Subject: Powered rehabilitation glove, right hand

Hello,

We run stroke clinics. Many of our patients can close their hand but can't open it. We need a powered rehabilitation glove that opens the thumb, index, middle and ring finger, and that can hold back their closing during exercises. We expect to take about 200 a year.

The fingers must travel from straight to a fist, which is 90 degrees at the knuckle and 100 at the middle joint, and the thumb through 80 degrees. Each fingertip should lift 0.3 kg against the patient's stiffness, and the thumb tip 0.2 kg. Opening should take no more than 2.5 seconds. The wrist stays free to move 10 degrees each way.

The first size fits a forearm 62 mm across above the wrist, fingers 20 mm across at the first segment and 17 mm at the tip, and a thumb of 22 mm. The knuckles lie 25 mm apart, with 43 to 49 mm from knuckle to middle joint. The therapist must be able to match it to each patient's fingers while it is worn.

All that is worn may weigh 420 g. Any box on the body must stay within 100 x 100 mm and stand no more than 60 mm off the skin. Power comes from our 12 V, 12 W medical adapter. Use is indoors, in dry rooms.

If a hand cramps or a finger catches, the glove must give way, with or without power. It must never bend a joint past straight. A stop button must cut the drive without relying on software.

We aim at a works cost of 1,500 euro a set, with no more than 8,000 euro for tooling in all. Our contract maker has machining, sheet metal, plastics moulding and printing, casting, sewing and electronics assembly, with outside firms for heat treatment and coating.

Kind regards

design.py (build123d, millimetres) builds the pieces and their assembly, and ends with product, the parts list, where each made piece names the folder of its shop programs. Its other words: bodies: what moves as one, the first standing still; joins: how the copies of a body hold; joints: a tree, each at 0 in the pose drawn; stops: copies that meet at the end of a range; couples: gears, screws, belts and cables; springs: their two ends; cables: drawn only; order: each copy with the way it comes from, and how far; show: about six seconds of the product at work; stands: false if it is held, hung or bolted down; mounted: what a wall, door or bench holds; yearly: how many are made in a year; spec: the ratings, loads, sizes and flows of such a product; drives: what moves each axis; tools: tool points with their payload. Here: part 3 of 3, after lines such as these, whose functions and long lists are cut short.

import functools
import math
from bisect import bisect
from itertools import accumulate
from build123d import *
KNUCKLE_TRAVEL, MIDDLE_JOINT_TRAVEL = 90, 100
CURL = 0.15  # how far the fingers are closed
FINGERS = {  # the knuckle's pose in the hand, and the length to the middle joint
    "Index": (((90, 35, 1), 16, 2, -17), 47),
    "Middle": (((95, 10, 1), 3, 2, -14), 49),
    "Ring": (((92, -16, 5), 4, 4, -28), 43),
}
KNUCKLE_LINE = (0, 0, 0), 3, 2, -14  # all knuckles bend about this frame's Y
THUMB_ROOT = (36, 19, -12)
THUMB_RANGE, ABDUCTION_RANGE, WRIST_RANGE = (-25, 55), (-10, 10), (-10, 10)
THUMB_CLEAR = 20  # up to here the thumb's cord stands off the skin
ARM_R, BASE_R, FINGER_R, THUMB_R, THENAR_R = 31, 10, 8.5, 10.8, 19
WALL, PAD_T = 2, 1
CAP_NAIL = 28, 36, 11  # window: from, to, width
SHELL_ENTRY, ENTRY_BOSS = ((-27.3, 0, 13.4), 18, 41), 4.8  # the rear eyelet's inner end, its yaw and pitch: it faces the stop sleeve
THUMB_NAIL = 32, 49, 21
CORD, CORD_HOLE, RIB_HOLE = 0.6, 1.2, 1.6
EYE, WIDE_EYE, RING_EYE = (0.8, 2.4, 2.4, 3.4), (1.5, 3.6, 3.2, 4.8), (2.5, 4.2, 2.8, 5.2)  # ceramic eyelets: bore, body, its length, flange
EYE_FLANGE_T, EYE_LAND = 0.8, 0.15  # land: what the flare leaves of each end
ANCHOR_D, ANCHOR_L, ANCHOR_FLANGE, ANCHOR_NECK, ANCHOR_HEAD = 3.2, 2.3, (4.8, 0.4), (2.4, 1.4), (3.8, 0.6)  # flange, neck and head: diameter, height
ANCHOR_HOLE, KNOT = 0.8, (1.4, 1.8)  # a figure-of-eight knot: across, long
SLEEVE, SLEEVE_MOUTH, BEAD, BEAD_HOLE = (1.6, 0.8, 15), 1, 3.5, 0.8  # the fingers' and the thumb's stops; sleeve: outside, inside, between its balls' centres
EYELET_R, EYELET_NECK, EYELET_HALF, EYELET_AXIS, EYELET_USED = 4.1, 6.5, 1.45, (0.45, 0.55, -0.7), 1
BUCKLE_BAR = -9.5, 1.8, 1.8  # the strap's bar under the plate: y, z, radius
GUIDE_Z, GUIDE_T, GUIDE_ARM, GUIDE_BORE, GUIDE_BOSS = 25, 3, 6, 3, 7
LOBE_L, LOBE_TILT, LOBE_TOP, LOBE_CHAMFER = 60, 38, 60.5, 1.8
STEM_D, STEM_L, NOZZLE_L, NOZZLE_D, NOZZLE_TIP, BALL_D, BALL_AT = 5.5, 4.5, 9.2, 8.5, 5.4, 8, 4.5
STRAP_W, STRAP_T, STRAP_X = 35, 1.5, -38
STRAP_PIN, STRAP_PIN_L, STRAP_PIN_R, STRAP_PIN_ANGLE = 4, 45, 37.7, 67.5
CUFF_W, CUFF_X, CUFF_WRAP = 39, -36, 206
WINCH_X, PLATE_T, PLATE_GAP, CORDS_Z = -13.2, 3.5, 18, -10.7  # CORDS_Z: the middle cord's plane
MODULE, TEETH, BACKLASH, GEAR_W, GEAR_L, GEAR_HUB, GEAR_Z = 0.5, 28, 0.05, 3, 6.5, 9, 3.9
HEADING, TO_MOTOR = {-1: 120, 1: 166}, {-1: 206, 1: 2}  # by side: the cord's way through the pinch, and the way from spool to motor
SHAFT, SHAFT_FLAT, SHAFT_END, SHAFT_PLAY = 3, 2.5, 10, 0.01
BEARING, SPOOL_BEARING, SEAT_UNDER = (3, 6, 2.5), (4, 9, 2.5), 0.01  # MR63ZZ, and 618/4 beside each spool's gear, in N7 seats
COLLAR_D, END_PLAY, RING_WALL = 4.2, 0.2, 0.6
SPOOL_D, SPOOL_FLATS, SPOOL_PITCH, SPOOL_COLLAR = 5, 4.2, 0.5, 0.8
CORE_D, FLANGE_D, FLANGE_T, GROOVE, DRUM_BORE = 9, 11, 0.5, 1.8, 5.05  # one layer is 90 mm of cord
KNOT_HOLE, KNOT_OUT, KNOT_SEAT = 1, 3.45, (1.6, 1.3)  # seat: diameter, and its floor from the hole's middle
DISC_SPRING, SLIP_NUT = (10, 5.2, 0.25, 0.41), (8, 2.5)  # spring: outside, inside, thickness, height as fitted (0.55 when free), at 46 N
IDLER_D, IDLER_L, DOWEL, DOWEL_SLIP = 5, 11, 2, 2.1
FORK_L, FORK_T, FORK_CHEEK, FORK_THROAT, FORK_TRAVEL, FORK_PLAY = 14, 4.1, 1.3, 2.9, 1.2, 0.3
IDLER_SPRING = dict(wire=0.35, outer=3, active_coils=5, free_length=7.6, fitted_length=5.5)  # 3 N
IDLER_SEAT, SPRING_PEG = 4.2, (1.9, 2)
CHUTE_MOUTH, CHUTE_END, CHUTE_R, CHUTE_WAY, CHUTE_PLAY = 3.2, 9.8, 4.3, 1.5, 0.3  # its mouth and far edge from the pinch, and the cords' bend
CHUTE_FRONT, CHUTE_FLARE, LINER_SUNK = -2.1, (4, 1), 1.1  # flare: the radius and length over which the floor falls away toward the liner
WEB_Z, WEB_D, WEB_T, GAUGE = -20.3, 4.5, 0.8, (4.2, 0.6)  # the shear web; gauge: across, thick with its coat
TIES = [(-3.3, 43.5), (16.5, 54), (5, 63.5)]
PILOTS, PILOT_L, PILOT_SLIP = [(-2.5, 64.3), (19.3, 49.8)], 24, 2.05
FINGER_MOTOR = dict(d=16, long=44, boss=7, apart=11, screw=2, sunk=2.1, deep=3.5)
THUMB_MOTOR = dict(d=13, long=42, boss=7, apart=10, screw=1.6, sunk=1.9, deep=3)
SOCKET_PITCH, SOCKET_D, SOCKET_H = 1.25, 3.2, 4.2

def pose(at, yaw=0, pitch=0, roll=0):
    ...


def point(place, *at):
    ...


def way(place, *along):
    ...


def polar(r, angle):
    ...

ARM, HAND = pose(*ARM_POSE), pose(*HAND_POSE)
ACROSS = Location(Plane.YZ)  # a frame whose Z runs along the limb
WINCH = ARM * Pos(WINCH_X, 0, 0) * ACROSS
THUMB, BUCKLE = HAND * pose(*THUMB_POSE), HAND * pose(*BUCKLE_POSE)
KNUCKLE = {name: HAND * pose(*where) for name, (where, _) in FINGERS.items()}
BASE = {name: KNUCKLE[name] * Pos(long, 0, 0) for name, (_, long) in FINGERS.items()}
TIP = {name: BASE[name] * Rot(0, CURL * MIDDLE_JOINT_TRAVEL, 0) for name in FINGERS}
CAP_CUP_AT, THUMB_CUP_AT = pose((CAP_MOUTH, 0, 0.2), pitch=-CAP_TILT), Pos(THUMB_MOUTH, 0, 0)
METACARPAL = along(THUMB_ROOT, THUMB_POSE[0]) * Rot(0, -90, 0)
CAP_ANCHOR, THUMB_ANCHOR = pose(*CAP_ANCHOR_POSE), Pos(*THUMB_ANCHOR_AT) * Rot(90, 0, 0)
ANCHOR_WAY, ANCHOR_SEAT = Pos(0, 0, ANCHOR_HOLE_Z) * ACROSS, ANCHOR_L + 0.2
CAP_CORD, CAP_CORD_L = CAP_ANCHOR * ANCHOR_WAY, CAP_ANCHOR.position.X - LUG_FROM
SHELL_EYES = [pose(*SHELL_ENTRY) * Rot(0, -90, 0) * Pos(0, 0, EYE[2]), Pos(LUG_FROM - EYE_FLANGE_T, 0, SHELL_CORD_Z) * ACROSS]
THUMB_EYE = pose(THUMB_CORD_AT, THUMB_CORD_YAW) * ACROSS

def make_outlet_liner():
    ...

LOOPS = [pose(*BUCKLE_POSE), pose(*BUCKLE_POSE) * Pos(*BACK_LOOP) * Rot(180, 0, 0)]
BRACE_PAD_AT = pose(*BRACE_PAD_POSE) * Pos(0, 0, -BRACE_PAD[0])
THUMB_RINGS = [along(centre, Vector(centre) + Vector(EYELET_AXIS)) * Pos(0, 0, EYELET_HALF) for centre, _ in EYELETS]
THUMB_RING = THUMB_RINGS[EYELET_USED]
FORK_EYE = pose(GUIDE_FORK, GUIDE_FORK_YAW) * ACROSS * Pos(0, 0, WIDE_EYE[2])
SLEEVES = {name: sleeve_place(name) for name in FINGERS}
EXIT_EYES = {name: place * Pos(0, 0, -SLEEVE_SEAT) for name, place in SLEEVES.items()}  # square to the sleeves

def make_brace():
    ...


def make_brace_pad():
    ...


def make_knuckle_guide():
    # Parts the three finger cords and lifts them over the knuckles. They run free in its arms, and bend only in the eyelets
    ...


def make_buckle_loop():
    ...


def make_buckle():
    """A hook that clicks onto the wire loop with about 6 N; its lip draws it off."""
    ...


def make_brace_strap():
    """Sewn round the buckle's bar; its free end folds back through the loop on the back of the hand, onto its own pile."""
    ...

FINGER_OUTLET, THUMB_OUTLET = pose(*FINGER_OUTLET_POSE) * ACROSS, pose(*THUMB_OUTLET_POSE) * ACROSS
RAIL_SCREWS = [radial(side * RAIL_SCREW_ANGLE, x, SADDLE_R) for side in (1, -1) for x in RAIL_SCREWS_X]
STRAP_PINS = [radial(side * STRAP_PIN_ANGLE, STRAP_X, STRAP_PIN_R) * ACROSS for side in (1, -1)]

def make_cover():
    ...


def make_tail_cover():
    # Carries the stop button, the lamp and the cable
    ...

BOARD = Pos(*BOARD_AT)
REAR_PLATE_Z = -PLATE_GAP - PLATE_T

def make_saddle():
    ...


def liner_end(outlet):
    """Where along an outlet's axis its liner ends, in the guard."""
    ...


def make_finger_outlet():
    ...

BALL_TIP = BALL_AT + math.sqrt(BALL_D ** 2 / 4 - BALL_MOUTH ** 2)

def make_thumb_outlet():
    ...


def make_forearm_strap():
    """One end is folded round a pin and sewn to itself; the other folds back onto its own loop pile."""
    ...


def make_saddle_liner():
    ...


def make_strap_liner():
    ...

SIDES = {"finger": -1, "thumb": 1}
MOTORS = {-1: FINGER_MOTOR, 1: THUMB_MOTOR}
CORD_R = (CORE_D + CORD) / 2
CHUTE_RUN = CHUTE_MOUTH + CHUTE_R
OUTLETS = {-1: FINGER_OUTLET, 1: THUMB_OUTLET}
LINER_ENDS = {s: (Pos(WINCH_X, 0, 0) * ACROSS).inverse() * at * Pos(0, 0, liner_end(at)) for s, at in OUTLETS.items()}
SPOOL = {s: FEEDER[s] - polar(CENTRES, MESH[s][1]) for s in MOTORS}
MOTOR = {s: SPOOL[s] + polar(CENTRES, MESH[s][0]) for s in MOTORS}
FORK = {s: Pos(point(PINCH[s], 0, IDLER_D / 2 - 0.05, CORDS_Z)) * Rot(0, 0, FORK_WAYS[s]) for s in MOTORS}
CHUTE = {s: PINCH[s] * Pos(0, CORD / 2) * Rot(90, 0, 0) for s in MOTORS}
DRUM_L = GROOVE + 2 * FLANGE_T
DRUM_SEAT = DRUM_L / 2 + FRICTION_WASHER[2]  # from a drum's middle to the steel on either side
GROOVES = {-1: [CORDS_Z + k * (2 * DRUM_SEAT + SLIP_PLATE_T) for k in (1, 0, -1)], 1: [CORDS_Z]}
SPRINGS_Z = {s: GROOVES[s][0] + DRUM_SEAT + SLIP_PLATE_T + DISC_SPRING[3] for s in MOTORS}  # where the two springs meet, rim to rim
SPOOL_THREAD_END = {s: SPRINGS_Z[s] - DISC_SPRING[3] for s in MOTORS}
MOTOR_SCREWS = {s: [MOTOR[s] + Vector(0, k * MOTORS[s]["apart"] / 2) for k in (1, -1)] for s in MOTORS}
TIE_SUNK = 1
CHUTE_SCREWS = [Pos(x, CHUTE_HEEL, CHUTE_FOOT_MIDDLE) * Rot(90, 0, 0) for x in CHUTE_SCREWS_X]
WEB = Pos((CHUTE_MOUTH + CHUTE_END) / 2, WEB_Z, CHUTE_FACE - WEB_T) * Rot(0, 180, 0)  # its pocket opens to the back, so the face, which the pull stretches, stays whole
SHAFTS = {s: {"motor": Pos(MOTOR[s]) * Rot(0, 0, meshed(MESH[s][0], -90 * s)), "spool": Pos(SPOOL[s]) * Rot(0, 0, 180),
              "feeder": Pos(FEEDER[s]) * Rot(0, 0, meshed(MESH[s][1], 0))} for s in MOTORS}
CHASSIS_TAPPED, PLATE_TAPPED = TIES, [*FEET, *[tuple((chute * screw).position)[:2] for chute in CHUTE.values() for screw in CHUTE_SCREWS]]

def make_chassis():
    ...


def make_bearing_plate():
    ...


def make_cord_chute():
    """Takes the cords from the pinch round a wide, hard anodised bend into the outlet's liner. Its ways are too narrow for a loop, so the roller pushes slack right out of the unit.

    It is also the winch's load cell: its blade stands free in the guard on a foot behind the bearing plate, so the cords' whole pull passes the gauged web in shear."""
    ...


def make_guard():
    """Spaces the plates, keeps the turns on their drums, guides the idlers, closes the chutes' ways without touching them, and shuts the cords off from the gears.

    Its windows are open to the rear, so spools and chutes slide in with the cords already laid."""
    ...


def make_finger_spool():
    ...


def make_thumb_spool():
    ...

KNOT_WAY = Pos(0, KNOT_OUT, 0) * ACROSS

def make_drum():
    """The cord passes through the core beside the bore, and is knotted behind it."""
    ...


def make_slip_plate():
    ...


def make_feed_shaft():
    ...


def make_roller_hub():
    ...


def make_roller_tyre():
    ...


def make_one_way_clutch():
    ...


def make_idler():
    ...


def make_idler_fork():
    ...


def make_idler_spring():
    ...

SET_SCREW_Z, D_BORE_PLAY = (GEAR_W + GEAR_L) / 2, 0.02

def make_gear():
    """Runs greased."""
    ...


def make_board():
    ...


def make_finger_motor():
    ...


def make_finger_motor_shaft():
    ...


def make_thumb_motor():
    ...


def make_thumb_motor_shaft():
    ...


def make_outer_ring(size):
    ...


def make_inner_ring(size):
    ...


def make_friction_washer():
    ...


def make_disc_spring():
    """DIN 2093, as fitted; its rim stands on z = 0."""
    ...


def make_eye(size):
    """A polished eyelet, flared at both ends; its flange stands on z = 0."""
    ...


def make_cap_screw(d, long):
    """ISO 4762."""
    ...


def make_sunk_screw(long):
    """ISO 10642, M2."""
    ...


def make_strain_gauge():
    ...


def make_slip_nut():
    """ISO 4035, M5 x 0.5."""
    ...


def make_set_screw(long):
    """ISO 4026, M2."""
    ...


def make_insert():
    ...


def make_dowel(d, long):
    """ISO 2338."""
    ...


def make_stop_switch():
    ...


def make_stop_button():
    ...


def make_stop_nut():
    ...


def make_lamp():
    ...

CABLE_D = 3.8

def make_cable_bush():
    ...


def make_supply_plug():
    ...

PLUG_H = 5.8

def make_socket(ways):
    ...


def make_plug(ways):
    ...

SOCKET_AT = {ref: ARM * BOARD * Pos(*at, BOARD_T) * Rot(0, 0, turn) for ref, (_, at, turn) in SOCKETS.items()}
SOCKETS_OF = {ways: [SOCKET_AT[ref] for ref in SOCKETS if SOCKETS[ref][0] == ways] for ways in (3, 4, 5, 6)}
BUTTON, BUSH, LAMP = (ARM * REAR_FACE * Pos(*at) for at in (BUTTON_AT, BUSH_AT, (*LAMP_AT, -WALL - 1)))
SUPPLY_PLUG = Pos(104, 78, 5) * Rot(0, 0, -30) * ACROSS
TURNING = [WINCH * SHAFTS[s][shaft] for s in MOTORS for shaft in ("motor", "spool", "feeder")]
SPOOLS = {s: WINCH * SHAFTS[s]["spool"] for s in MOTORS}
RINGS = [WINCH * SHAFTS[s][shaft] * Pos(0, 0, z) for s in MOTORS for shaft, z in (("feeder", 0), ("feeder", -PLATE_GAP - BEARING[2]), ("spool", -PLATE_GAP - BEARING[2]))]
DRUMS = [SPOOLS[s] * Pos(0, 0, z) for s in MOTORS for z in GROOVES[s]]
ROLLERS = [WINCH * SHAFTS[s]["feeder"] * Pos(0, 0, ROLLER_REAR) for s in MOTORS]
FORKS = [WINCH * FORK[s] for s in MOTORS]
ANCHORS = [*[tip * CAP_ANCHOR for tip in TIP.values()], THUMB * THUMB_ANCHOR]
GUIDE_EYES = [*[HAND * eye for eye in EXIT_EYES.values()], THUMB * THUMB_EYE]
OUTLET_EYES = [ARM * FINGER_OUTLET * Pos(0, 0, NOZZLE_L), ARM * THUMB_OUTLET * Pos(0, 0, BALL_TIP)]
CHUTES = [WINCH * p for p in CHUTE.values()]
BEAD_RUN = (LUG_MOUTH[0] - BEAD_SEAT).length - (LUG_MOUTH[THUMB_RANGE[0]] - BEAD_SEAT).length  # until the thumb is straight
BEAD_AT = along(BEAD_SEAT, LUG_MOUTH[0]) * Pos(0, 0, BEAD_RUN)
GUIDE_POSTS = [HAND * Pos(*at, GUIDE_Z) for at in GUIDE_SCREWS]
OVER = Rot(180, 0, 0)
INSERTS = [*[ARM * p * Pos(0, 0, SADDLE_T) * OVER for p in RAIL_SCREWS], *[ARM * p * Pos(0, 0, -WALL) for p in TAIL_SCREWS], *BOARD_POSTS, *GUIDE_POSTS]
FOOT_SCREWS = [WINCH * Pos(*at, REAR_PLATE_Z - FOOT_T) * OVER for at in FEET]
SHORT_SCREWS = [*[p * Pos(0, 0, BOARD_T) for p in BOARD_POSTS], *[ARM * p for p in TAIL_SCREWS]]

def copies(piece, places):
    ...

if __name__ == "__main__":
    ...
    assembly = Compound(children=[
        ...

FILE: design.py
        *copies(make_eye(EYE), GUIDE_EYES),  # Guide eyelet
        *copies(make_eye(WIDE_EYE), [HAND * FORK_EYE, *OUTLET_EYES]),  # Wide eyelet
        *copies(make_eye(RING_EYE), [HAND * p for p in THUMB_RINGS]),  # Ring eyelet
        HAND * make_brace(),  # Brace-1
        HAND * BRACE_PAD_AT * ACROSS * make_brace_pad(),  # Brace pad-1
        HAND * make_knuckle_guide(),  # Knuckle guide-1
        *copies(make_cap_screw(2, 6), [p * Pos(0, 0, GUIDE_T) for p in GUIDE_POSTS]),  # Guide screw
        *copies(make_buckle_loop(), [HAND * p for p in LOOPS]),  # Buckle loop
        BUCKLE * make_buckle(),  # Buckle-1
        BUCKLE * ACROSS * make_brace_strap(),  # Brace strap-1
        ARM * make_saddle(),  # Saddle-1
        ARM * make_cover(),  # Cover-1

        ARM * make_tail_cover(),  # Tail cover-1
        ARM * FINGER_OUTLET * make_finger_outlet(),  # Finger outlet-1
        ARM * THUMB_OUTLET * make_thumb_outlet(),  # Thumb outlet-1
        *copies(make_outlet_liner(), [WINCH * p for p in LINER_ENDS.values()]),  # Outlet liner
        *copies(make_dowel(STRAP_PIN, STRAP_PIN_L), [ARM * p * Pos(0, 0, -STRAP_PIN_L / 2) for p in STRAP_PINS]),  # Strap pin
        ARM * Pos(STRAP_X, 0, 0) * ACROSS * make_forearm_strap(),  # Forearm strap-1
        ARM * Pos(-LOBE_L / 2, 0, 0) * ACROSS * make_saddle_liner(),  # Saddle liner-1
        ARM * Pos(CUFF_X, 0, 0) * ACROSS * Rot(0, 0, 180) * make_strap_liner(),  # Strap liner-1
        WINCH * make_chassis(),  # Chassis-1
        WINCH * make_guard(),  # Guard-1
        WINCH * Pos(0, 0, -PLATE_GAP) * make_bearing_plate(),  # Bearing plate-1
        WINCH * Pos(MOTOR[-1]) * Rot(0, 0, 90) * make_finger_motor(),  # Finger motor-1
        WINCH * SHAFTS[-1]["motor"] * make_finger_motor_shaft(),  # Finger motor shaft-1
        WINCH * Pos(MOTOR[1]) * Rot(0, 0, 90) * make_thumb_motor(),  # Thumb motor-1
        WINCH * SHAFTS[1]["motor"] * make_thumb_motor_shaft(),  # Thumb motor shaft-1
        *copies(make_cap_screw(2, 4), [WINCH * Pos(p.X, p.Y, PLATE_T - FINGER_MOTOR["sunk"]) for p in MOTOR_SCREWS[-1]]),  # Finger motor screw
        *copies(make_cap_screw(1.6, 3), [WINCH * Pos(p.X, p.Y, PLATE_T - THUMB_MOTOR["sunk"]) for p in MOTOR_SCREWS[1]]),  # Thumb motor screw
        SPOOLS[-1] * make_finger_spool(),  # Finger spool-1
        SPOOLS[1] * make_thumb_spool(),  # Thumb spool-1
        *copies(make_drum(), DRUMS),  # Drum
        *copies(make_friction_washer(), [p * Pos(0, 0, z) for p in DRUMS for z in (DRUM_L / 2, -DRUM_SEAT)]),  # Friction washer
        *copies(make_slip_plate(), [p * Pos(0, 0, DRUM_SEAT) for p in DRUMS]),  # Slip plate
        *copies(make_disc_spring(), [SPOOLS[s] * Pos(0, 0, SPRINGS_Z[s]) * turn for s in MOTORS for turn in (Pos(), OVER)]),  # Disc spring
        *copies(make_slip_nut(), [SPOOLS[s] * Pos(0, 0, SPRINGS_Z[s] + DISC_SPRING[3]) for s in MOTORS]),  # Slip nut
        *copies(make_cord_chute(), CHUTES),  # Cord chute
        *copies(make_strain_gauge(), [p * WEB for p in CHUTES]),  # Strain gauge
        *copies(make_cap_screw(2, 10), [p * screw for p in CHUTES for screw in CHUTE_SCREWS]),  # Chute screw
        *copies(make_feed_shaft(), [WINCH * SHAFTS[s]["feeder"] for s in MOTORS]),  # Feed shaft
        *copies(make_roller_hub(), ROLLERS),  # Roller hub
        *copies(make_roller_tyre(), [p * Pos(0, 0, 0.3) for p in ROLLERS]),  # Roller tyre
        *copies(make_one_way_clutch(), ROLLERS),  # One-way clutch
        *copies(make_gear(), [p * Pos(0, 0, GEAR_Z) for p in TURNING]),  # Gear
        *copies(make_set_screw(3), [p * Pos(0, SHAFT_FLAT - SHAFT / 2 + 3, GEAR_Z + SET_SCREW_Z) * Rot(-90, 0, 0) for p in TURNING]),  # Gear screw
        *copies(make_outer_ring(BEARING), RINGS),  # Bearing outer ring
        *copies(make_inner_ring(BEARING), RINGS),  # Bearing inner ring
        *copies(make_outer_ring(SPOOL_BEARING), SPOOLS.values()),  # Spool bearing outer ring
        *copies(make_inner_ring(SPOOL_BEARING), SPOOLS.values()),  # Spool bearing inner ring
        *copies(make_idler_fork(), FORKS),  # Idler fork
        *copies(make_idler(), [p * Pos(0, 0, -IDLER_L / 2) for p in FORKS]),  # Idler
        *copies(make_dowel(DOWEL, FORK_L), [p * Pos(0, 0, -FORK_L / 2) for p in FORKS]),  # Idler pin
        *copies(make_idler_spring(), [p * Pos(IDLER_SEAT, 0, 0) * ACROSS for p in FORKS]),  # Idler spring
        *copies(make_dowel(DOWEL, PILOT_L), [WINCH * Pos(*at, -(PLATE_GAP + PILOT_L) / 2) for at in PILOTS]),  # Pilot pin
        *copies(make_cap_screw(2, 25), [WINCH * Pos(*at, REAR_PLATE_Z + TIE_SUNK) * OVER for at in TIES]),  # Tie screw
        *copies(make_cap_screw(2, 6), FOOT_SCREWS),  # Winch screw
        *copies(make_cap_screw(2, 5), SHORT_SCREWS),  # Short screw
        *copies(make_sunk_screw(6), [ARM * p * Pos(0, 0, 0.1) * OVER for p in RAIL_SCREWS]),  # Cover screw
        *copies(make_insert(), INSERTS),  # Threaded insert
        ARM * BOARD * make_board(),  # Board-1
        *copies(make_socket(3), SOCKETS_OF[3]),  # Socket 3-way
        *copies(make_socket(4), SOCKETS_OF[4]),  # Socket 4-way
        *copies(make_socket(5), SOCKETS_OF[5]),  # Socket 5-way
        *copies(make_socket(6), SOCKETS_OF[6]),  # Socket 6-way
        *copies(make_plug(3), SOCKETS_OF[3]),  # Plug 3-way
        *copies(make_plug(4), SOCKETS_OF[4]),  # Plug 4-way
        *copies(make_plug(5), SOCKETS_OF[5]),  # Plug 5-way
        *copies(make_plug(6), SOCKETS_OF[6]),  # Plug 6-way
        BUTTON * make_stop_switch(),  # Stop switch-1
        BUTTON * make_stop_button(),  # Stop button-1
        BUTTON * make_stop_nut(),  # Stop nut-1
        LAMP * make_lamp(),  # Status lamp-1
        BUSH * make_cable_bush(),  # Cable bush-1
        SUPPLY_PLUG * make_supply_plug(),  # Supply plug-1
    ])


# ---- The product

def made(material, finish, folder):
    return {"folder": folder, "material": material, "finish": finish}


def bought(name, material, finish, grams, **more):
    return {"bought": name, "material": material, "finish": finish, "grams": grams, **more}


def each(name, *numbers):
    return [f"{name}-{n}" for n in numbers]


def upto(name, count):
    return each(name, *range(1, count + 1))


def tapped(motor):
    pitch = {1.6: 0.35, 2: 0.4}[motor["screw"]]
    return [{"male": False, "d": motor["screw"], "pitch": pitch, "from": [x, 0, 0], "to": [x, 0, -motor["deep"]]} for x in (-motor["apart"] / 2, motor["apart"] / 2)]


def hinge(name, on, moves, place, axis=(0, 0, 1), **more):
    return {"name": name, "type": "hinge", "on": on, "moves": moves, "at": place.position, "axis": way(place, *axis), **more}


def put(pieces, place, *direction, travel):
    return {"put": pieces if isinstance(pieces, list) else [pieces], "from": way(place, *direction).normalized(), "travel": travel}


def laid(d, finish, stops):
    """A cable through (body, point) stops; at each it heads from the stop before to the one after."""
    points = [p for _, p in stops]
    ways = [(b - a).normalized() for a, b in zip([points[0], *points], [*points[1:], points[-1]])]
    return {"d": d, "finish": finish, "through": [[on, p, w] for (on, p), w in zip(stops, ways)]}


def stops_on(on, place, *points):
    return [(on, point(place, *p)) for p in points]


GREY, BLACK, BLUE, SKIN = "#aaa7a2 plastic", "#1c1d22 plastic", "#2c5aa8 fabric", "#d9a18c plastic"
FORM = "jointed hand form, right, foam over a hinged skeleton"
FORM_GRAMS = {"forearm": 150, "palm": 70, "index": 8, "middle": 8, "ring": 8, "fingertip": 5, "thenar": 14, "thumb": 9}
FINGER_DRIVE = "planetary gear motor 16 mm, 12 V, 186:1, 55 rpm, 0.47 N m, 0.6 A, encoder, output in ball bearings for 80 N across at 6 mm"
THUMB_DRIVE = "planetary gear motor 13 mm, 12 V, 330:1, 25 rpm, 0.18 N m, 0.18 A, encoder, output in ball bearings for 35 N across at 6 mm"
STOP_SWITCH = "panel push button 12 mm, latching, flush, 2 A, opens when pressed"
BALL_BEARING, SPOOL_BALL_BEARING = "ball bearing MR63ZZ 3 x 6 x 2.5", "ball bearing 618/4 4 x 9 x 2.5, greased, 180 N static"

pieces = {
    **{f"Form {part}": bought(FORM, "foam", SKIN, grams, prop=True) for part, grams in FORM_GRAMS.items()},
    **{name: made(material, finish, name.lower().replace(" ", "_")) for material, finish, names in [
        ("PA12", GREY, ["Finger cap", "Base shell", "Thumb shell"]),
        ("PA12", "#73716d plastic", ["Buckle"]),
        ("PA12", "#3f3f3d plastic", ["Brace", "Knuckle guide"]),
        ("PA12", BLACK, ["Saddle", "Cover", "Tail cover"]),
        ("PA12", "white plastic", ["Idler fork", "Guard"]),
        ("silicone", "#1f35a0 rubber", ["Finger insert", "Thumb insert"]),
        ("fabric", BLUE, ["Cap strap", "Shell strap", "Thumb strap", "Brace strap", "Forearm strap"]),
        ("foam", "#4a4a4c foam", ["Finger pad", "Thumb pad", "Brace pad", "Saddle liner", "Strap liner"]),
        ("PTFE", "white plastic", ["Outlet liner"]),
        ("acetal (POM)", BLACK, ["Finger outlet", "Thumb outlet"]),
        ("acetal (POM)", "white plastic", ["Idler"]),
        ("aluminium 7075-T6", "dark grey anodised aluminium", ["Cord chute"]),
        ("stainless steel 316", "blackened steel", ["Stop sleeve"]),
        ("rubber EPDM", "black rubber", ["Roller tyre"]),
        ("aluminium 6061-T6", "aluminium", ["Chassis", "Bearing plate"]),
        ("alloy steel 42CrMo4", "blackened steel", ["Gear"]),
        ("stainless steel 303", "stainless steel", ["Roller hub"]),
        ("brass C360", "brass", ["Drum", "Cord anchor"]),
        ("stainless steel 420", "stainless steel", ["Feed shaft", "Finger spool", "Thumb spool"]),
        ("stainless steel 304", "stainless steel", ["Buckle loop", "Slip plate", "Idler spring"]),
        ("FR4", "green", ["Board"])] for name in names},
    **{name: {"bought": size, "finish": "stainless steel"} for name, size in {
        "Slip nut": "ISO4035 M5x0.5", "Gear screw": "ISO4026 M2x3", "Guide screw": "ISO4762 M2x6", "Winch screw": "ISO4762 M2x6", "Short screw": "ISO4762 M2x5", "Tie screw": "ISO4762 M2x25",
        "Finger motor screw": "ISO4762 M2x4", "Thumb motor screw": "ISO4762 M1.6x3", "Cover screw": "ISO10642 M2x6", "Strap pin": "ISO2338 4x45",
        "Chute screw": "ISO4762 M2x10", "Idler pin": "ISO2338 2x14", "Pilot pin": "ISO2338 2x24"}.items()},
    "Threaded insert": {"bought": "INSERT M2x3"},
    "Stop bead": bought("ball bead 3.5 mm, hole 0.8", "stainless steel 304", "blackened steel", 0.16),
    "Strain gauge": bought("foil strain gauge 4 mm, full shear bridge, 1000 ohm, 3.3 V, with a four-core ribbon lead", "polyimide", "orange plastic", 0.02),
    "Shell eyelet": bought("flanged thread eyelet 0.8 x 2.4, polished white alumina", "ceramic", "light grey plastic", 0.05),
    "Guide eyelet": bought("flanged thread eyelet 0.8 x 2.4, polished black alumina", "ceramic", "black plastic", 0.05),
    "Wide eyelet": bought("flanged thread eyelet 1.5 x 3.6, polished black alumina", "ceramic", "black plastic", 0.12),
    "Ring eyelet": bought("flanged thread eyelet 2.5 x 4.2, polished black alumina", "ceramic", "black plastic", 0.14),
    "Friction washer": bought("friction washer 11 x 5.1 x 0.4, dry organic lining, friction 0.33", "phenolic laminate", "brown plastic", 0.05),
    "Disc spring": bought("disc spring DIN 2093 C, 10 x 5.2 x 0.25, 58 N", "spring steel 51CrV4", "blackened steel", 0.11, flexible=True),
    "Finger motor": bought(FINGER_DRIVE, "steel", "steel", 47, threads=tapped(FINGER_MOTOR)),
    "Finger motor shaft": bought(FINGER_DRIVE, "steel", "steel", 0.7),
    "Thumb motor": bought(THUMB_DRIVE, "steel", "steel", 30, threads=tapped(THUMB_MOTOR)),
    "Thumb motor shaft": bought(THUMB_DRIVE, "steel", "steel", 0.7),
    "Bearing outer ring": bought(BALL_BEARING, "steel", "steel", 0.2),
    "Bearing inner ring": bought(BALL_BEARING, "steel", "steel", 0.1),
    "Spool bearing outer ring": bought(SPOOL_BALL_BEARING, "steel", "steel", 0.5),
    "Spool bearing inner ring": bought(SPOOL_BALL_BEARING, "steel", "steel", 0.2),
    "One-way clutch": bought("one-way roller clutch 3 x 7.2 x 5.4", "steel", "steel", 0.9),
    **{f"Socket {n}-way": bought(f"board connector socket, 1.25 mm pitch, {n} ways, 1 A", "PA6", "white plastic", 0.15) for n in SOCKETS_OF},
    **{f"Plug {n}-way": bought(f"keyed crimp plug, 1.25 mm pitch, {n} ways, 1 A", "PA6", "white plastic", 0.1) for n in SOCKETS_OF},
    "Stop switch": bought(STOP_SWITCH, "stainless steel 304", "stainless steel", 5, threads=[{"male": True, "d": 12, "pitch": 0.75, "from": [0, 0, 0], "to": [0, 0, -12]}]),
    "Stop button": bought(STOP_SWITCH, "stainless steel 304", "red paint", 0.8),
    "Stop nut": bought(STOP_SWITCH, "nickel brass", "nickel", 1.1, threads=[{"male": False, "d": 12, "pitch": 0.75, "from": [0, 0, -WALL], "to": [0, 0, -WALL - 3]}]),
    "Status lamp": {"bought": "LED 3", "finish": "green plastic"},
    "Cable bush": bought("strain relief bushing, hole 8 x 7.3, round cord 3.8", "pa6", "black plastic", 0.54),
    "Supply plug": bought("moulded cable plug M8, 4 poles, 12 V 2 A", "pvc", "light grey plastic", 8),
}
for name, holes in (("Chassis", [(at, 0, PLATE_T) for at in CHASSIS_TAPPED]), ("Bearing plate", [(at, -PLATE_T, 0) for at in PLATE_TAPPED])):
    pieces[name]["threads"] = [{"male": False, "d": 2, "pitch": 0.4, "from": [*at, z0], "to": [*at, z1]} for at, z0, z1 in holes]

for drive, s in SIDES.items():
    pieces[f"{drive.title()} spool"]["threads"] = [{"male": True, "d": SPOOL_D, "pitch": SPOOL_PITCH, "from": [0, 0, -END_PLAY], "to": [0, 0, SPOOL_THREAD_END[s]]}]
pieces["Outlet liner"]["flexible"] = True

# Each drum slips at 0.13 N m, which is 27 N of cord, whatever the other cords, the motor or the wearer do. The nuts are set to that on a gauge.
# Through their gears the three finger drums ask 0.41 N m and the thumb's 0.14, so with linings 15% high they still slip within the motors' ratings.
SLIP_MOST, CORD_LOAD, STRAP_PULL = 32, 55, 90  # N; CORD_LOAD is what a digit's fittings bear when the wearer pulls a drum round through the cord's bends
FINGER_RATED, THUMB_RATED, FINGER_PEAK, THUMB_PEAK = 0.47, 0.18, 0.55, 0.21  # N m; the peaks are at the bridges' current limits
FINGER_STROKE, THUMB_STROKE = 51, 18  # cord from the open to the closed hand
FINGER_TURN, THUMB_TURN = (round(math.degrees(stroke / CORD_R)) for stroke in (FINGER_STROKE, THUMB_STROKE))
THUMB_RATIO = (THUMB_RANGE[1] - THUMB_RANGE[0]) / THUMB_TURN
MOTOR_RANGE = {"finger": [-(1 - CURL) * FINGER_TURN, CURL * FINGER_TURN], "thumb": [-THUMB_RANGE[1] / THUMB_RATIO, -THUMB_RANGE[0] / THUMB_RATIO]}  # below 0 it pays out

bodies = {
    "forearm": ["Form forearm-1"],
    "hand": ["Form palm-1", "Brace-1", "Knuckle guide-1", "Buckle-1", "Brace strap-1", *upto("Buckle loop", 2), *upto("Guide screw", 2),
             *each("Threaded insert", 11, 12), "Brace pad-1", *upto("Guide eyelet", 3), "Wide eyelet-1", *upto("Ring eyelet", 4),
             *upto("Stop sleeve", 3)],
    "bead": ["Stop bead-1"],
    "thenar": ["Form thenar-1"],
    "thumb": ["Form thumb-1", "Thumb shell-1", "Thumb insert-1", "Thumb strap-1", "Thumb pad-1", "Cord anchor-4", "Guide eyelet-4"],
    "stop button": ["Stop button-1"],
}
joints = [
    {"name": "wrist", "type": "ball", "on": "forearm", "moves": "hand", "at": HAND.position, "axis": way(HAND, 1, 0, 0),
     "range": {"tilt": WRIST_RANGE, "lean": WRIST_RANGE, "turn": WRIST_RANGE}, "holds_by": ["Form forearm-1", "Form palm-1"]},
    hinge("thumb abduction", "hand", "thenar", HAND * Pos(*THUMB_ROOT), (1, 0, 0), range=ABDUCTION_RANGE, holds_by=["Form palm-1", "Form thenar-1"]),
    hinge("thumb knuckle", "thenar", "thumb", THUMB, (0, 1, 0), range=THUMB_RANGE),
    {"name": "bead", "type": "slide", "on": "hand", "moves": "bead", "at": BEAD_AT.position, "axis": way(BEAD_AT, 0, 0, 1),
     "range": [BEAD_RUN * angle / -THUMB_RANGE[0] for angle in THUMB_RANGE], "slack": True},
    {"name": "stop", "type": "slide", "on": "forearm", "moves": "stop button", "at": BUTTON.position, "axis": way(BUTTON, 0, 0, -1), "range": [0, 1.5], "holds_by": ["Stop switch-1", "Stop button-1"]},
]
# The straps are hook-and-loop tape that closes on itself, or is sewn back on itself
joins = [
    ["Thumb insert-1", "Thumb shell-1", "snap"], ["Thumb pad-1", "Thumb shell-1", "glue"], ["Thumb strap-1", "Thumb shell-1", "tie"], ["Thumb strap-1", "Form thumb-1", "clamp"],
    ["Buckle-1", "Buckle loop-1", "snap"], ["Brace pad-1", "Brace-1", "glue"], ["Brace strap-1", "Buckle-1", "tie"], ["Brace strap-1", "Buckle loop-2", "tie"],
    *[[loop, "Brace-1", "glue"] for loop in upto("Buckle loop", 2)],
    *[[eye, "Knuckle guide-1", "glue"] for eye in (*upto("Guide eyelet", 3), "Wide eyelet-1")], *[[eye, "Brace-1", "glue"] for eye in upto("Ring eyelet", 4)],
    ["Guide eyelet-4", "Thumb shell-1", "glue"], ["Cord anchor-4", "Thumb shell-1", "press"],
    *[[f"Threaded insert-{n + 1}", host, "press"] for n, host in enumerate(["Cover-1"] * 6 + ["Saddle-1"] * 4 + ["Brace-1"] * 2)],
    ["Saddle liner-1", "Saddle-1", "glue"], ["Strap liner-1", "Forearm strap-1", "sew"], *[["Forearm strap-1", pin, "tie"] for pin in upto("Strap pin", 2)],
    ["Strap liner-1", "Form forearm-1", "clamp"], *[[pin, "Saddle-1", "glue"] for pin in upto("Strap pin", 2)],
    *[[pin, "Chassis-1", "press"] for pin in upto("Pilot pin", 2)],
    *[[f"Bearing outer ring-{n}", "Chassis-1" if n % 3 == 1 else "Bearing plate-1", "press"] for n in range(1, 7)],
    *[[ring, "Chassis-1", "press"] for ring in upto("Spool bearing outer ring", 2)],
    *[[f"Socket {ways}-way-{n}", "Board-1", "solder"] for ways, places in SOCKETS_OF.items() for n in range(1, len(places) + 1)],
    *[[f"Plug {ways}-way-{n}", f"Socket {ways}-way-{n}", "press"] for ways, places in SOCKETS_OF.items() for n in range(1, len(places) + 1)],
    ["Status lamp-1", "Tail cover-1", "glue"], ["Cable bush-1", "Tail cover-1", "snap"],
]
# A cord only pulls, and fixes only the sum of a digit's bends
# The stops sit on the hand, so neither the wrist nor the unit's place on the arm shifts them. They are not the home, and no start winds against them.
# Home is where the slack is out: each winch in turn winds in until its chute's gauge shows 3 N, which is 0.2 N m on the wrist. That zeroes its encoder,
# and is done anew before each stroke, so a moved wrist or a slipped drum leaves no error. A stroke ends at the wearer's taught travel, or at the set pull.
# That is 20 N for all cords together (1.1 N m on a free wrist, and what the strap holds at 5 kPa); the therapist raises it, to 80 N at most, only for a wrist that is held.
# Past THUMB_CLEAR the thumb's cord lies on the knuckle, and the winch only follows it with 3 N.
# The cords are matched to the wearer at their knots, and finely by drawing one off against its drum's slip with the unit held in the hand.
couples = [{"follows": "thumb knuckle", "drive": "thumb spool", "ratio": THUMB_RATIO, "cable": True},
           {"follows": "bead", "drive": "thumb spool", "ratio": THUMB_RATIO * BEAD_RUN / -THUMB_RANGE[0], "cable": True}]
springs, stops = [], [{"joint": "bead", "at": -BEAD_RUN, "between": ["Stop bead-1", f"Ring eyelet-{EYELET_USED + 1}"]}]

for n, name in enumerate(FINGERS, 1):
    digit = name.lower()
    mouth, nose = each("Shell eyelet", 2 * n - 1, 2 * n)
    bodies[f"{digit} base"] = [f"Form {digit}-1", f"Base shell-{n}", f"Shell strap-{n}", mouth, nose]
    bodies[f"{digit} tip"] = [f"{piece}-{n}" for piece in ("Form fingertip", "Finger cap", "Finger insert", "Cap strap", "Finger pad", "Cord anchor")]
    for joint, on, moves, place, travel in (
            ("knuckle", "hand", "base", Pos(KNUCKLE[name].position - HAND.position) * HAND * pose(*KNUCKLE_LINE), KNUCKLE_TRAVEL),
            ("middle joint", f"{digit} base", "tip", BASE[name], MIDDLE_JOINT_TRAVEL)):
        joints.append(hinge(f"{digit} {joint}", on, f"{digit} {moves}", place, (0, 1, 0), range=[-CURL * travel, (1 - CURL) * travel]))
        couples.append({"follows": f"{digit} {joint}", "drive": "finger spool", "ratio": travel / FINGER_TURN, "cable": True})
    stops += [{"joint": f"{digit} knuckle", "at": -CURL * KNUCKLE_TRAVEL, "between": [mouth, f"Stop sleeve-{n}"]},
              {"joint": f"{digit} middle joint", "at": -CURL * MIDDLE_JOINT_TRAVEL, "between": [f"Finger cap-{n}", nose]}]
    joins += [[f"Finger insert-{n}", f"Finger cap-{n}", "snap"], [f"Finger pad-{n}", f"Finger cap-{n}", "glue"], [f"Cord anchor-{n}", f"Finger cap-{n}", "press"],
              [mouth, f"Base shell-{n}", "glue"], [nose, f"Base shell-{n}", "glue"],
              [f"Cap strap-{n}", f"Finger cap-{n}", "tie"], [f"Cap strap-{n}", f"Form fingertip-{n}", "clamp"],
              [f"Shell strap-{n}", f"Base shell-{n}", "tie"], [f"Shell strap-{n}", f"Form {digit}-1", "clamp"]]

DRUM_NUMBERS = {-1: (1, 2, 3), 1: (4,)}
for n, (drive, s) in enumerate(SIDES.items(), 1):
    title = drive.title()
    gears = dict(zip(("motor", "spool", "feeder"), range(3 * n - 2, 3 * n + 1)))
    rings = {"spool": [f"Spool bearing inner ring-{n}", f"Bearing inner ring-{3 * n}"], "feeder": each("Bearing inner ring", 3 * n - 2, 3 * n - 1)}
    stack = [*[piece for k in DRUM_NUMBERS[s] for piece in (*each("Friction washer", 2 * k - 1, 2 * k), f"Slip plate-{k}")], *each("Disc spring", 2 * n - 1, 2 * n), f"Slip nut-{n}"]
    shafts = {"motor": [f"{title} motor shaft-1"], "spool": [f"{title} spool-1", *rings["spool"], *stack],
              "feeder": [f"Feed shaft-{n}", *rings["feeder"], f"Roller hub-{n}", f"Roller tyre-{n}", f"One-way clutch-{n}"]}
    for shaft, parts in shafts.items():
        bodies[f"{drive} {shaft}"] = [*parts, f"Gear-{gears[shaft]}", f"Gear screw-{gears[shaft]}"]
        joints.append(hinge(f"{drive} {shaft}", "forearm", f"{drive} {shaft}", WINCH * SHAFTS[s][shaft], **({"range": MOTOR_RANGE[drive]} if shaft == "motor" else {})))
    for k in DRUM_NUMBERS[s]:
        bodies[f"drum {k}"] = [f"Drum-{k}"]
        joints.append(hinge(f"drum {k} slip", f"{drive} spool", f"drum {k}", DRUMS[k - 1], holds_by=[f"Drum-{k}", f"Friction washer-{2 * k - 1}"]))
    fork = WINCH * FORK[s]
    bodies[f"{drive} fork"], bodies[f"{drive} idler"] = [f"Idler fork-{n}", f"Idler pin-{n}"], [f"Idler-{n}"]
    joints += [{"name": f"{drive} fork", "type": "slide", "on": "forearm", "moves": f"{drive} fork", "at": fork.position, "axis": way(fork, 1, 0, 0), "range": [0, FORK_TRAVEL]},
               hinge(f"{drive} idler", f"{drive} fork", f"{drive} idler", fork)]
    couples += [{"follows": f"{drive} spool", "drive": f"{drive} motor", "ratio": -1, "between": each("Gear", gears["spool"], gears["motor"])},
                {"follows": f"{drive} feeder", "drive": f"{drive} spool", "ratio": -1, "between": each("Gear", gears["feeder"], gears["spool"])},
                {"follows": f"{drive} idler", "drive": f"{drive} feeder", "between": [f"Idler-{n}", f"Roller tyre-{n}"], "friction": True}]
    stops += [{"joint": f"{drive} fork", "at": 0, "between": [f"Idler-{n}", f"Roller tyre-{n}"]}, {"joint": f"{drive} fork", "at": FORK_TRAVEL, "between": [f"Idler fork-{n}", "Guard-1"]}]
    springs.append({"copy": f"Idler spring-{n}", "from": [f"{drive} fork", point(fork, IDLER_SEAT, 0, 0)], "to": ["forearm", point(fork, IDLER_SEAT + IDLER_SPRING["fitted_length"], 0, 0)]})
    joins += [[f"Roller tyre-{n}", f"Roller hub-{n}", "press"], [f"One-way clutch-{n}", f"Roller hub-{n}", "glue"],
              [f"{title} outlet-1", "Cover-1", "press"], [f"Outlet liner-{n}", f"{title} outlet-1", "press"], [f"Wide eyelet-{n + 1}", f"{title} outlet-1", "press"],
              [f"Strain gauge-{n}", f"Cord chute-{n}", "glue"]]


def off_the_drum(s, k, beside, tip):
    """A cord from its knot, through pinch, chute and liner, to the outlet's tip."""
    z = GROOVES[s][DRUM_NUMBERS[s].index(k)]
    turn = [SPOOL[s] + polar(CORD_R, angle) + (0, 0, z) for angle in reversed(range(HEADING[s] + 270, 325, -30))]
    bend = Vector(CHUTE_MOUTH, z + CHUTE_R)
    shaft = "finger spool" if s < 0 else "thumb spool"  # the knot is in the drum, which turns with this until it slips
    return [*stops_on(shaft, DRUMS[k - 1] * KNOT_WAY, (0, 0, 2 * KNOT_SEAT[1])), *stops_on("forearm", DRUMS[k - 1] * KNOT_WAY, (0, 0, -CORE_D / 3)),
            *stops_on("forearm", WINCH, *turn),
            *stops_on("forearm", WINCH * CHUTE[s], (0, z, 0), *[bend + polar(CHUTE_R, angle) for angle in (-90, -45, 0)], (CHUTE_RUN, CHUTE_FRONT, 0)),
            *stops_on("forearm", ARM * OUTLETS[s], *[(beside.X, beside.Y, at) for at in (liner_end(OUTLETS[s]) + 3, -STEM_L, tip - 2, tip + 0.5)])]


def through(on, eye, size, beside=Vector()):
    """Into an eyelet's body, and out of its flange."""
    return stops_on(on, eye, (beside.X, beside.Y, 0.3 - size[2]), (beside.X, beside.Y, EYE_FLANGE_T - 0.3))


def finger_cord(k, name):
    digit, beside = name.lower(), polar(0.35, 120 * k)
    return laid(CORD, "black", [
        *off_the_drum(-1, k, beside, NOZZLE_L),
        *through("hand", HAND * FORK_EYE, WIDE_EYE, beside)[::-1],
        *through("hand", HAND * EXIT_EYES[name], EYE), *stops_on("hand", HAND * SLEEVES[name], (0, 0, 2), (0, 0, SLEEVE[2] - 2), (0, 0, SLEEVE[2])),
        *through(f"{digit} base", BASE[name] * SHELL_EYES[0], EYE)[::-1], *stops_on(f"{digit} base", BASE[name] * Pos(*SHELL_ENTRY[0]), (1.5, 0, 0), (4, 0, 0.1)),
        *through(f"{digit} base", BASE[name] * SHELL_EYES[1], EYE),
        *stops_on(f"{digit} tip", TIP[name] * CAP_CORD, *[(0, 0, z) for z in (-CAP_CORD_L, 2 - CAP_CORD_L, ANCHOR_NECK[0] / 2)])])


thumb_cord = laid(CORD, "black", [
    *off_the_drum(1, 4, Vector(), BALL_TIP), *through("hand", HAND * THUMB_RING, RING_EYE), *stops_on("bead", BEAD_AT, (0, 0, -BEAD / 2), (0, 0, BEAD / 2)),
    *stops_on("thumb", THUMB * THUMB_EYE, (0, 0, EYE_FLANGE_T), (0, 0, -EYE[2])), *stops_on("thumb", ANCHORS[3] * ANCHOR_WAY, *[(0, 0, k * ANCHOR_NECK[0] / 2) for k in (-1, 1)])])


def knot(on, place, at):
    """A stopper knot that bears at that z of place."""
    return laid(KNOT[0], "black", stops_on(on, place, (0, 0, at), (0, 0, at + KNOT[1])))


knots = [knot("bead", BEAD_AT, BEAD / 2),
         *[knot(on, place * ANCHOR_WAY, ANCHOR_NECK[0] / 2) for on, place in zip([*[f"{name.lower()} tip" for name in FINGERS], "thumb"], ANCHORS)]]


def heading(place, *stops):
    """Stops on the forearm, each a point and the way that the cable heads there."""
    return [["forearm", point(place, *at), way(place, *toward).normalized()] for at, toward in stops]


def lead(d, finish, ref, x, *stops):
    """From x along a plug on the board."""
    return {"d": d, "finish": finish, "through": [*heading(SOCKET_AT[ref], ((x, 0, PLUG_H), (0, 0, 1))), *stops]}


def forward(ref, x, long):
    """A lead's first bend, and its run over the board, which is the slack for taking off the tail cover."""
    return heading(SOCKET_AT[ref], *[((x, -run, PLUG_H + LEAD_BEND), (0, -1, 0)) for run in (LEAD_BEND, long)])


def to_gauge(chute):
    """Along the back of the chute's foot, and into the pocket onto the gauge's tabs."""
    return heading(chute * WEB, ((0, -3.8, 3.6), (0, 1, 0)), ((0, -1.8, 1.6), (0, 0, -1)), ((0, -1.8, GAUGE[1]), (0, 0, -1)))


LEAD_BEND, RIBBON_T, GAUGE_RIBBON_T = 4, 1, 0.5

# Supply: 12 V, 1 A from a medical adapter, and the serial link, by the grey cable to J1; a 1.25 A fuse and a diode at the inlet.
#   Serial link 3.3 V: each line has a suppressor at J1 (D3, D4) and a resistor before U1 (R8, R9), so the plug may be touched, or put in live.
#   Motor rail 12 V: through the stop switch (J4, panel leads), so that pressing it cuts both bridges and puts out the lamp.
#     The lamp's anode hangs on the switch's outgoing tab, and its cathode returns by J4's third lead and R5.
#     Finger motor: bridge U2, limited to 0.7 A, J2, finger lead. Thumb motor: bridge U3, limited to 0.22 A, J3, thumb lead.
#     D2 clamps the rail when the wearer drives a motor backward.
#   Logic rail 3.3 V, 50 mA from regulator U4: controller U1, both encoders (J2, J3, same leads), converter U5 and both strain gauges.
#     Finger gauge: J5, its own ribbon. Thumb gauge: J6, likewise. U5 reads each 100 times a second, at 28 uV a newton, and they are tared whenever the cords are slack.
#   Plugs: panel 3 ways, gauges 4, supply 5 (one empty), motors 6, so no lead fits a socket with another pin-out.
#   There is no brake and no fan. U1 reads the motor rail for the stop, and each bridge's shunt as a check: current without pull on the gauge stops the winch.
#   Without power the wearer pulls each cord off against its drum's slip, and tearing open the forearm strap slackens them all.
cables = [
    *[finger_cord(k, name) for k, name in enumerate(FINGERS, 1)], thumb_cord, *knots,
    lead(RIBBON_T, "red plastic", "J2", 0, *heading(ARM, ((-53.6, -18.3, 53.2), (-0.2, -1, 0)), ((-54.7, MOTOR[-1].X, MOTOR[-1].Y + 7.2), (0, 0, -1)))),
    lead(RIBBON_T, "red plastic", "J3", 0, *heading(ARM, ((-52.5, 20.5, 53.5), (0, 1, -0.1)), ((-52.7, MOTOR[1].X - 1.5, MOTOR[1].Y + 5.5), (0, 0.3, -1)))),
    *[lead(1, finish, "J4", x, *forward("J4", x, 8), *heading(BUTTON, ((tab + 3, -8, -18), (-0.6, 0, -1)), ((tab, -1.1, -22), (0, 1, 0))))
      for x, tab, finish in ((-SOCKET_PITCH, 2.5, "red plastic"), (0, -2.5, "orange plastic"))],
    {"d": 0.8, "finish": "green plastic", "through": [*heading(BUTTON, ((-2.5, -1.1, -19.5), (0, -1, 0)), ((1, -9.5, -16.5), (1, -0.7, 0.6))), *heading(LAMP, ((-1.2, 0, -4), (0, 0, 1)))]},
    lead(0.8, "black plastic", "J4", SOCKET_PITCH, *forward("J4", SOCKET_PITCH, 14), *heading(ARM, ((-48.2, 10.8, 50.5), (0, 1, -0.5)), ((-51.8, 14, 49.5), (-1, 0, 0.1))), *heading(LAMP, ((1.2, 0, -4), (0, 0, 1)))),
    lead(RIBBON_T, "black plastic", "J1", 0, *forward("J1", 0, 16), *heading(ARM, ((-45.5, -7.8, 50.4), (0, -1, -0.4)), ((-49.5, -11.5, 49.3), (-1, 0, 0.1))), *heading(BUSH, ((0, 0, -7), (0, 0, 1)))),
    lead(GAUGE_RIBBON_T, "white plastic", "J5", 0, *heading(ARM, ((-56, -14, 53), (1, -0.3, 0.8)), ((-47, -16.5, 57.5), (1, -0.3, 0.25))), *to_gauge(CHUTES[0])),
    lead(GAUGE_RIBBON_T, "white plastic", "J6", 0, *heading(ARM, ((-55.5, 15.5, 53.5), (1, 0, 0.6)), ((-46, 14.5, 55), (1, -0.4, -0.2)), ((-44.2, 4.5, 51), (0, -1, -0.8))), *to_gauge(CHUTES[1])),
    {"d": CABLE_D, "finish": "light grey plastic", "through": [
        *heading(BUSH, ((0, 0, -7), (0, 0, 1)), ((0, 0, 5), (0, 0, 1))), *heading(ARM, ((-82, -23.5, 66), (-0.1, -1, -0.1)), ((-79, -44, 44), (0.25, -0.3, -0.9)), ((-68, -47, 10), (0.25, 0, -1))),
        *heading(Pos(), ((94, 104, 66), (-0.05, 0, -1)), ((91, 105, 50), (-0.28, 0, -1)), ((84, 105, 29), (-0.25, 0, -1)), ((86, 93, 5.5), (0.5, -0.8, -0.35))), *heading(SUPPLY_PLUG, ((0, 0, 0), (0, 0, 1)))]},
]


def spool_steps(n, drive):
    """The stack goes on from the gear's end, against the collar."""
    stack = [piece for k in reversed(DRUM_NUMBERS[SIDES[drive]]) for piece in (f"Friction washer-{2 * k}", f"Drum-{k}", f"Friction washer-{2 * k - 1}", f"Slip plate-{k}")]
    return [put(piece, WINCH, 0, 0, 1, travel=30) for piece in (f"{drive.title()} spool-1", *stack, *each("Disc spring", 2 * n, 2 * n - 1), f"Slip nut-{n}")]


winch_steps = [
    put("Chassis-1", WINCH, 0, 0, 1, travel=10),
    put(upto("Pilot pin", 2), WINCH, 0, 0, -1, travel=10),
    *[put([f"{bearing} outer ring-{n}", f"{bearing} inner ring-{n}"], WINCH, 0, 0, -1, travel=8) for bearing, n in (("Bearing", 1), ("Bearing", 4), ("Spool bearing", 1), ("Spool bearing", 2))],
    put("Guard-1", WINCH, 0, 0, -1, travel=25),
    *[step for n, drive in enumerate(SIDES, 1) for step in ({"group": f"spool {n}", "steps": spool_steps(n, drive)}, put(f"@spool {n}", WINCH, 0, 0, -1, travel=32))],
    *[step for n in (1, 2) for step in (
        {"group": f"feeder {n}", "steps": [put(f"Roller hub-{n}", WINCH, 0, 0, 1, travel=15), put(f"One-way clutch-{n}", WINCH, 0, 0, -1, travel=10),
                                           put(f"Roller tyre-{n}", WINCH, 0, 0, 1, travel=15), put(f"Feed shaft-{n}", WINCH, 0, 0, -1, travel=32)]},
        put(f"@feeder {n}", WINCH, 0, 0, -1, travel=32),
        {"group": f"idler {n}", "steps": [put(f"Idler fork-{n}", WINCH, 0, 0, 1, travel=15), put(f"Idler-{n}", FORKS[n - 1], -1, 0, 0, travel=10),
                                          put(f"Idler pin-{n}", WINCH, 0, 0, -1, travel=18), put(f"Idler spring-{n}", FORKS[n - 1], 1, 0, 0, travel=8)]},
        put(f"@idler {n}", WINCH, 0, 0, -1, travel=20))],
    {"group": "bearing plate", "steps": [put("Bearing plate-1", WINCH, 0, 0, -1, travel=10),
                                         *[put([f"Bearing outer ring-{n}", f"Bearing inner ring-{n}"], WINCH, 0, 0, 1, travel=8) for n in (2, 3, 5, 6)],
                                         *[step for n, chute in enumerate(CHUTES, 1) for step in (
                                             {"group": f"chute {n}", "steps": [put(f"Cord chute-{n}", chute, 0, 0, 1, travel=10), put(f"Strain gauge-{n}", chute * WEB, 0, 0, 1, travel=5)]},
                                             put(f"@chute {n}", WINCH, 0, 0, -1, travel=25))],
                                         put(upto("Chute screw", 4), WINCH, 0, 0, -1, travel=12)]},
    put("@bearing plate", WINCH, 0, 0, -1, travel=22),
    put(upto("Tie screw", 3), WINCH, 0, 0, -1, travel=30),
    *[step for drive in ("Finger", "Thumb") for step in (put([f"{drive} motor-1", f"{drive} motor shaft-1"], WINCH, 0, 0, -1, travel=35),
                                                         put(upto(f"{drive} motor screw", 2), WINCH, 0, 0, 1, travel=10))],
    *[step for n, shaft in enumerate(TURNING, 1) for step in (put(f"Gear-{n}", WINCH, 0, 0, 1, travel=10), put(f"Gear screw-{n}", shaft, 0, 1, 0, travel=8))],
]
unit_steps = [
    put("Saddle-1", ARM, 0, 0, 1, travel=20),
    put(each("Threaded insert", 7, 8, 9, 10), ARM, 0, 0, 1, travel=8),
    put(upto("Strap pin", 2), ARM, -1, 0, 0, travel=50),
    {"group": "board", "steps": [put("Board-1", ARM, 0, 0, 1, travel=10), put(["Socket 3-way-1", *upto("Socket 4-way", 2), "Socket 5-way-1", *upto("Socket 6-way", 2)], ARM, 0, 0, 1, travel=8)]},
    put("@board", ARM, 0, 0, 1, travel=30),
    put(upto("Short screw", 4), ARM, 0, 0, 1, travel=10),
    {"group": "winches", "steps": winch_steps}, put("@winches", ARM, 0, 0, 1, travel=30),
    put(upto("Winch screw", 2), ARM, -1, 0, 0, travel=8),
    put([*upto("Plug 6-way", 2), *upto("Plug 4-way", 2)], ARM, 0, 0, 1, travel=8),
    {"group": "cover", "steps": [
        put("Cover-1", ARM, 1, 0, 0, travel=10), *[put(f"Threaded insert-{n}", INSERTS[n - 1], 0, 0, 1, travel=8) for n in range(1, 7)],
        *[step for n, (drive, at) in enumerate((("Finger", FINGER_OUTLET), ("Thumb", THUMB_OUTLET)), 1) for step in (
            {"group": f"{drive.lower()} outlet", "steps": [put(f"{drive} outlet-1", ARM * at, 0, 0, 1, travel=15), put(f"Outlet liner-{n}", ARM * at, 0, 0, -1, travel=15),
                                                           put(f"Wide eyelet-{n + 1}", ARM * at, 0, 0, 1, travel=6)]},
            put(f"@{drive.lower()} outlet", ARM * at, 0, 0, 1, travel=20))]]},
    put("@cover", ARM, 1, 0, 0, travel=70),
    *[put(f"Cover screw-{n}", ARM * at, 0, 0, -1, travel=8) for n, at in enumerate(RAIL_SCREWS, 1)],
    put(["Plug 3-way-1", "Plug 5-way-1"], ARM, 0, 0, 1, travel=8),
    {"group": "tail cover", "steps": [put("Tail cover-1", ARM, -1, 0, 0, travel=10), put(["Stop switch-1", "Stop button-1"], BUTTON, 0, 0, 1, travel=30),
                                      put("Stop nut-1", BUTTON, 0, 0, -1, travel=25), put("Status lamp-1", LAMP, 0, 0, -1, travel=8), put("Cable bush-1", BUSH, 0, 0, 1, travel=12)]},
    put("@tail cover", ARM, -1, 0, 0, travel=30),
    put(each("Short screw", 5, 6), ARM, -1, 0, 0, travel=10),
    put("Saddle liner-1", ARM, 0, 0, -1, travel=30),
]
brace_steps = [
    put("Brace-1", HAND, 0, 0, 1, travel=10), put(each("Threaded insert", 11, 12), HAND, 0, 0, 1, travel=8),
    *[put(f"Buckle loop-{n}", HAND * at, 0, 0, -1, travel=10) for n, at in enumerate(LOOPS, 1)],
    put(upto("Ring eyelet", 4), HAND * THUMB_RING, 0, 0, 1, travel=4), put("Brace pad-1", HAND, 0, 0, -1, travel=8),
    {"group": "guide", "steps": [put("Knuckle guide-1", HAND, 0, 0, 1, travel=10), put("Wide eyelet-1", HAND * FORK_EYE, 0, 0, 1, travel=6),
                                 *[put(f"Guide eyelet-{n}", GUIDE_EYES[n - 1], 0, 0, 1, travel=6) for n in (1, 2, 3)]]},
    put("@guide", HAND, 0, 0, 1, travel=10), put(upto("Guide screw", 2), HAND, 0, 0, 1, travel=10),
]


def put_anchor(n):
    """It is melted in on a tool that turns its hole along the cord."""
    return put(f"Cord anchor-{n}", ANCHORS[n - 1], 0, 0, 1, travel=8)


def wound(*straps):
    return [{"put": [piece], "in_place": "wound"} for piece in straps]


order = [
    put([*[f"Form {part}-1" for part in FORM_GRAMS], *each("Form fingertip", 2, 3)], Pos(), 0, 0, 1, travel=50),
    {"group": "drive unit", "steps": unit_steps}, put("@drive unit", ARM, 0, 0, 1, travel=60),
    *wound("Strap liner-1", "Forearm strap-1"),
    {"group": "brace", "steps": brace_steps}, {"put": ["@brace"], "path": [way(HAND * METACARPAL, 45, 0, 0), way(THUMB, 70, 0, 0)]},
    {"put": ["Buckle-1"], "path": [way(BUCKLE, 0, 5.1, 0), way(BUCKLE, 0, 0, -8)]}, *wound("Brace strap-1"),
    *[step for n, name in enumerate(FINGERS, 1) for step in (
        {"group": f"base shell {n}", "steps": [put(f"Base shell-{n}", BASE[name], 1, 0, 0, travel=10),
                                               *[put(f"Shell eyelet-{2 * n - 1 + k}", BASE[name] * eye, 0, 0, 1, travel=6) for k, eye in enumerate(SHELL_EYES)]]},
        {"put": [f"@base shell {n}"], "path": [way(BASE[name], 30, 0, 0), way(TIP[name], 50, 0, 0)]},
        {"group": f"cap {n}", "steps": [put(f"Finger cap-{n}", TIP[name], 1, 0, 0, travel=10), put(f"Finger insert-{n}", TIP[name] * CAP_CUP_AT, 0, 0, -1, travel=15),
                                        put(f"Finger pad-{n}", TIP[name], 0, 0, -1, travel=15), put_anchor(n)]},
        put(f"@cap {n}", TIP[name], 1, 0, 0, travel=50), *wound(f"Shell strap-{n}", f"Cap strap-{n}"))],
    {"group": "thumb shell", "steps": [put("Thumb shell-1", THUMB, 1, 0, 0, travel=10), put("Thumb insert-1", THUMB, 0, 0, -1, travel=18), put("Thumb pad-1", THUMB, 0, 0, -1, travel=25),
                                       put("Guide eyelet-4", GUIDE_EYES[3], 0, 0, 1, travel=6), put_anchor(4)]},
    put("@thumb shell", THUMB, 1, 0, 0, travel=55), *wound("Thumb strap-1"),
    *[{"put": [f"Stop sleeve-{n}"], "path": [way(HAND * at, 0, 0, 1.5), way(HAND * at, 0, 15, 0)]} for n, at in enumerate(SLEEVES.values(), 1)],
    put("Stop bead-1", BEAD_AT, 0, 0, 1, travel=10),
    put("Supply plug-1", Pos(), 0, 0, 1, travel=10),
]

product = {
    "name": "Cord-driven hand rehabilitation glove",
    "yearly": 200,
    "pieces": pieces, "bodies": bodies, "joins": joins, "joints": joints, "couples": couples, "stops": stops, "springs": springs, "cables": cables, "order": order,
    "drives": [{"joint": "finger motor", "by": ["Finger motor-1", "Finger motor shaft-1"], "rated": FINGER_RATED, "peak": FINGER_PEAK, "speed": 330, "brake": False},
               {"joint": "thumb motor", "by": ["Thumb motor-1", "Thumb motor shaft-1"], "rated": THUMB_RATED, "peak": THUMB_PEAK, "speed": 150, "brake": False}],
    # The winches open the hand; as they pay out, the wearer closes it.
    "show": [{"move": {"finger motor": MOTOR_RANGE["finger"][1], "thumb motor": MOTOR_RANGE["thumb"][1]}, "seconds": 0.8},
             {"move": {"finger motor": 0.8 * MOTOR_RANGE["finger"][0]}, "seconds": 2},
             {"move": {"finger motor": MOTOR_RANGE["finger"][1]}, "seconds": 2},
             {"move": {"thumb motor": -THUMB_CLEAR / THUMB_RATIO}, "seconds": 1.2},
             {"move": {"finger motor": 0, "thumb motor": 0}, "seconds": 1}],
    "stands": False, "mounted": ["Form forearm-1"],
    "tools": [*[{"on": f"Finger cap-{n}", "at": point(tip, CAP_NAIL[1], 0, -FINGER_R), "payload_kg": 0.3} for n, tip in enumerate(TIP.values(), 1)],
              {"on": "Thumb shell-1", "at": point(THUMB, THUMB_NAIL[1], 0, -THUMB_R), "payload_kg": 0.2}],  # what each tip lifts against the wearer's stiffness
    "spec": {"grams": 370,
             "volts": 12, "watts": 12,
             "loads": [*[{"on": f"Finger cap-{n}", "newtons": CORD_LOAD, "way": way(tip, -1, 0, 0), "at": point(tip * CAP_ANCHOR, 0, 0, 0)} for n, tip in enumerate(TIP.values(), 1)],
                       {"on": "Thumb shell-1", "newtons": CORD_LOAD, "way": way(THUMB, -1, 0, 0), "at": point(THUMB * THUMB_ANCHOR, 0, 0, 0)},
                       {"on": "Cord chute-1", "newtons": 3 * SLIP_MOST * math.sqrt(2), "way": way(WINCH * CHUTE[-1], -1, 1, 0).normalized(),
                        "at": point(WINCH * CHUTE[-1], CHUTE_RUN - 2, CORDS_Z + 2, 0)},
                       {"on": "Buckle-1", "newtons": STRAP_PULL, "way": way(BUCKLE, 0, -1, 0), "at": point(BUCKLE, 0, *BUCKLE_BAR[:2])},
                       *[{"on": f"Strap pin-{n}", "newtons": 2 * STRAP_PULL, "way": way(ARM, 0, 0, -1), "at": point(ARM * pin, 0, 0, 0)} for n, pin in enumerate(STRAP_PINS, 1)],
                       {"joint": "finger spool", "newton_metres": FINGER_PEAK}]},
}
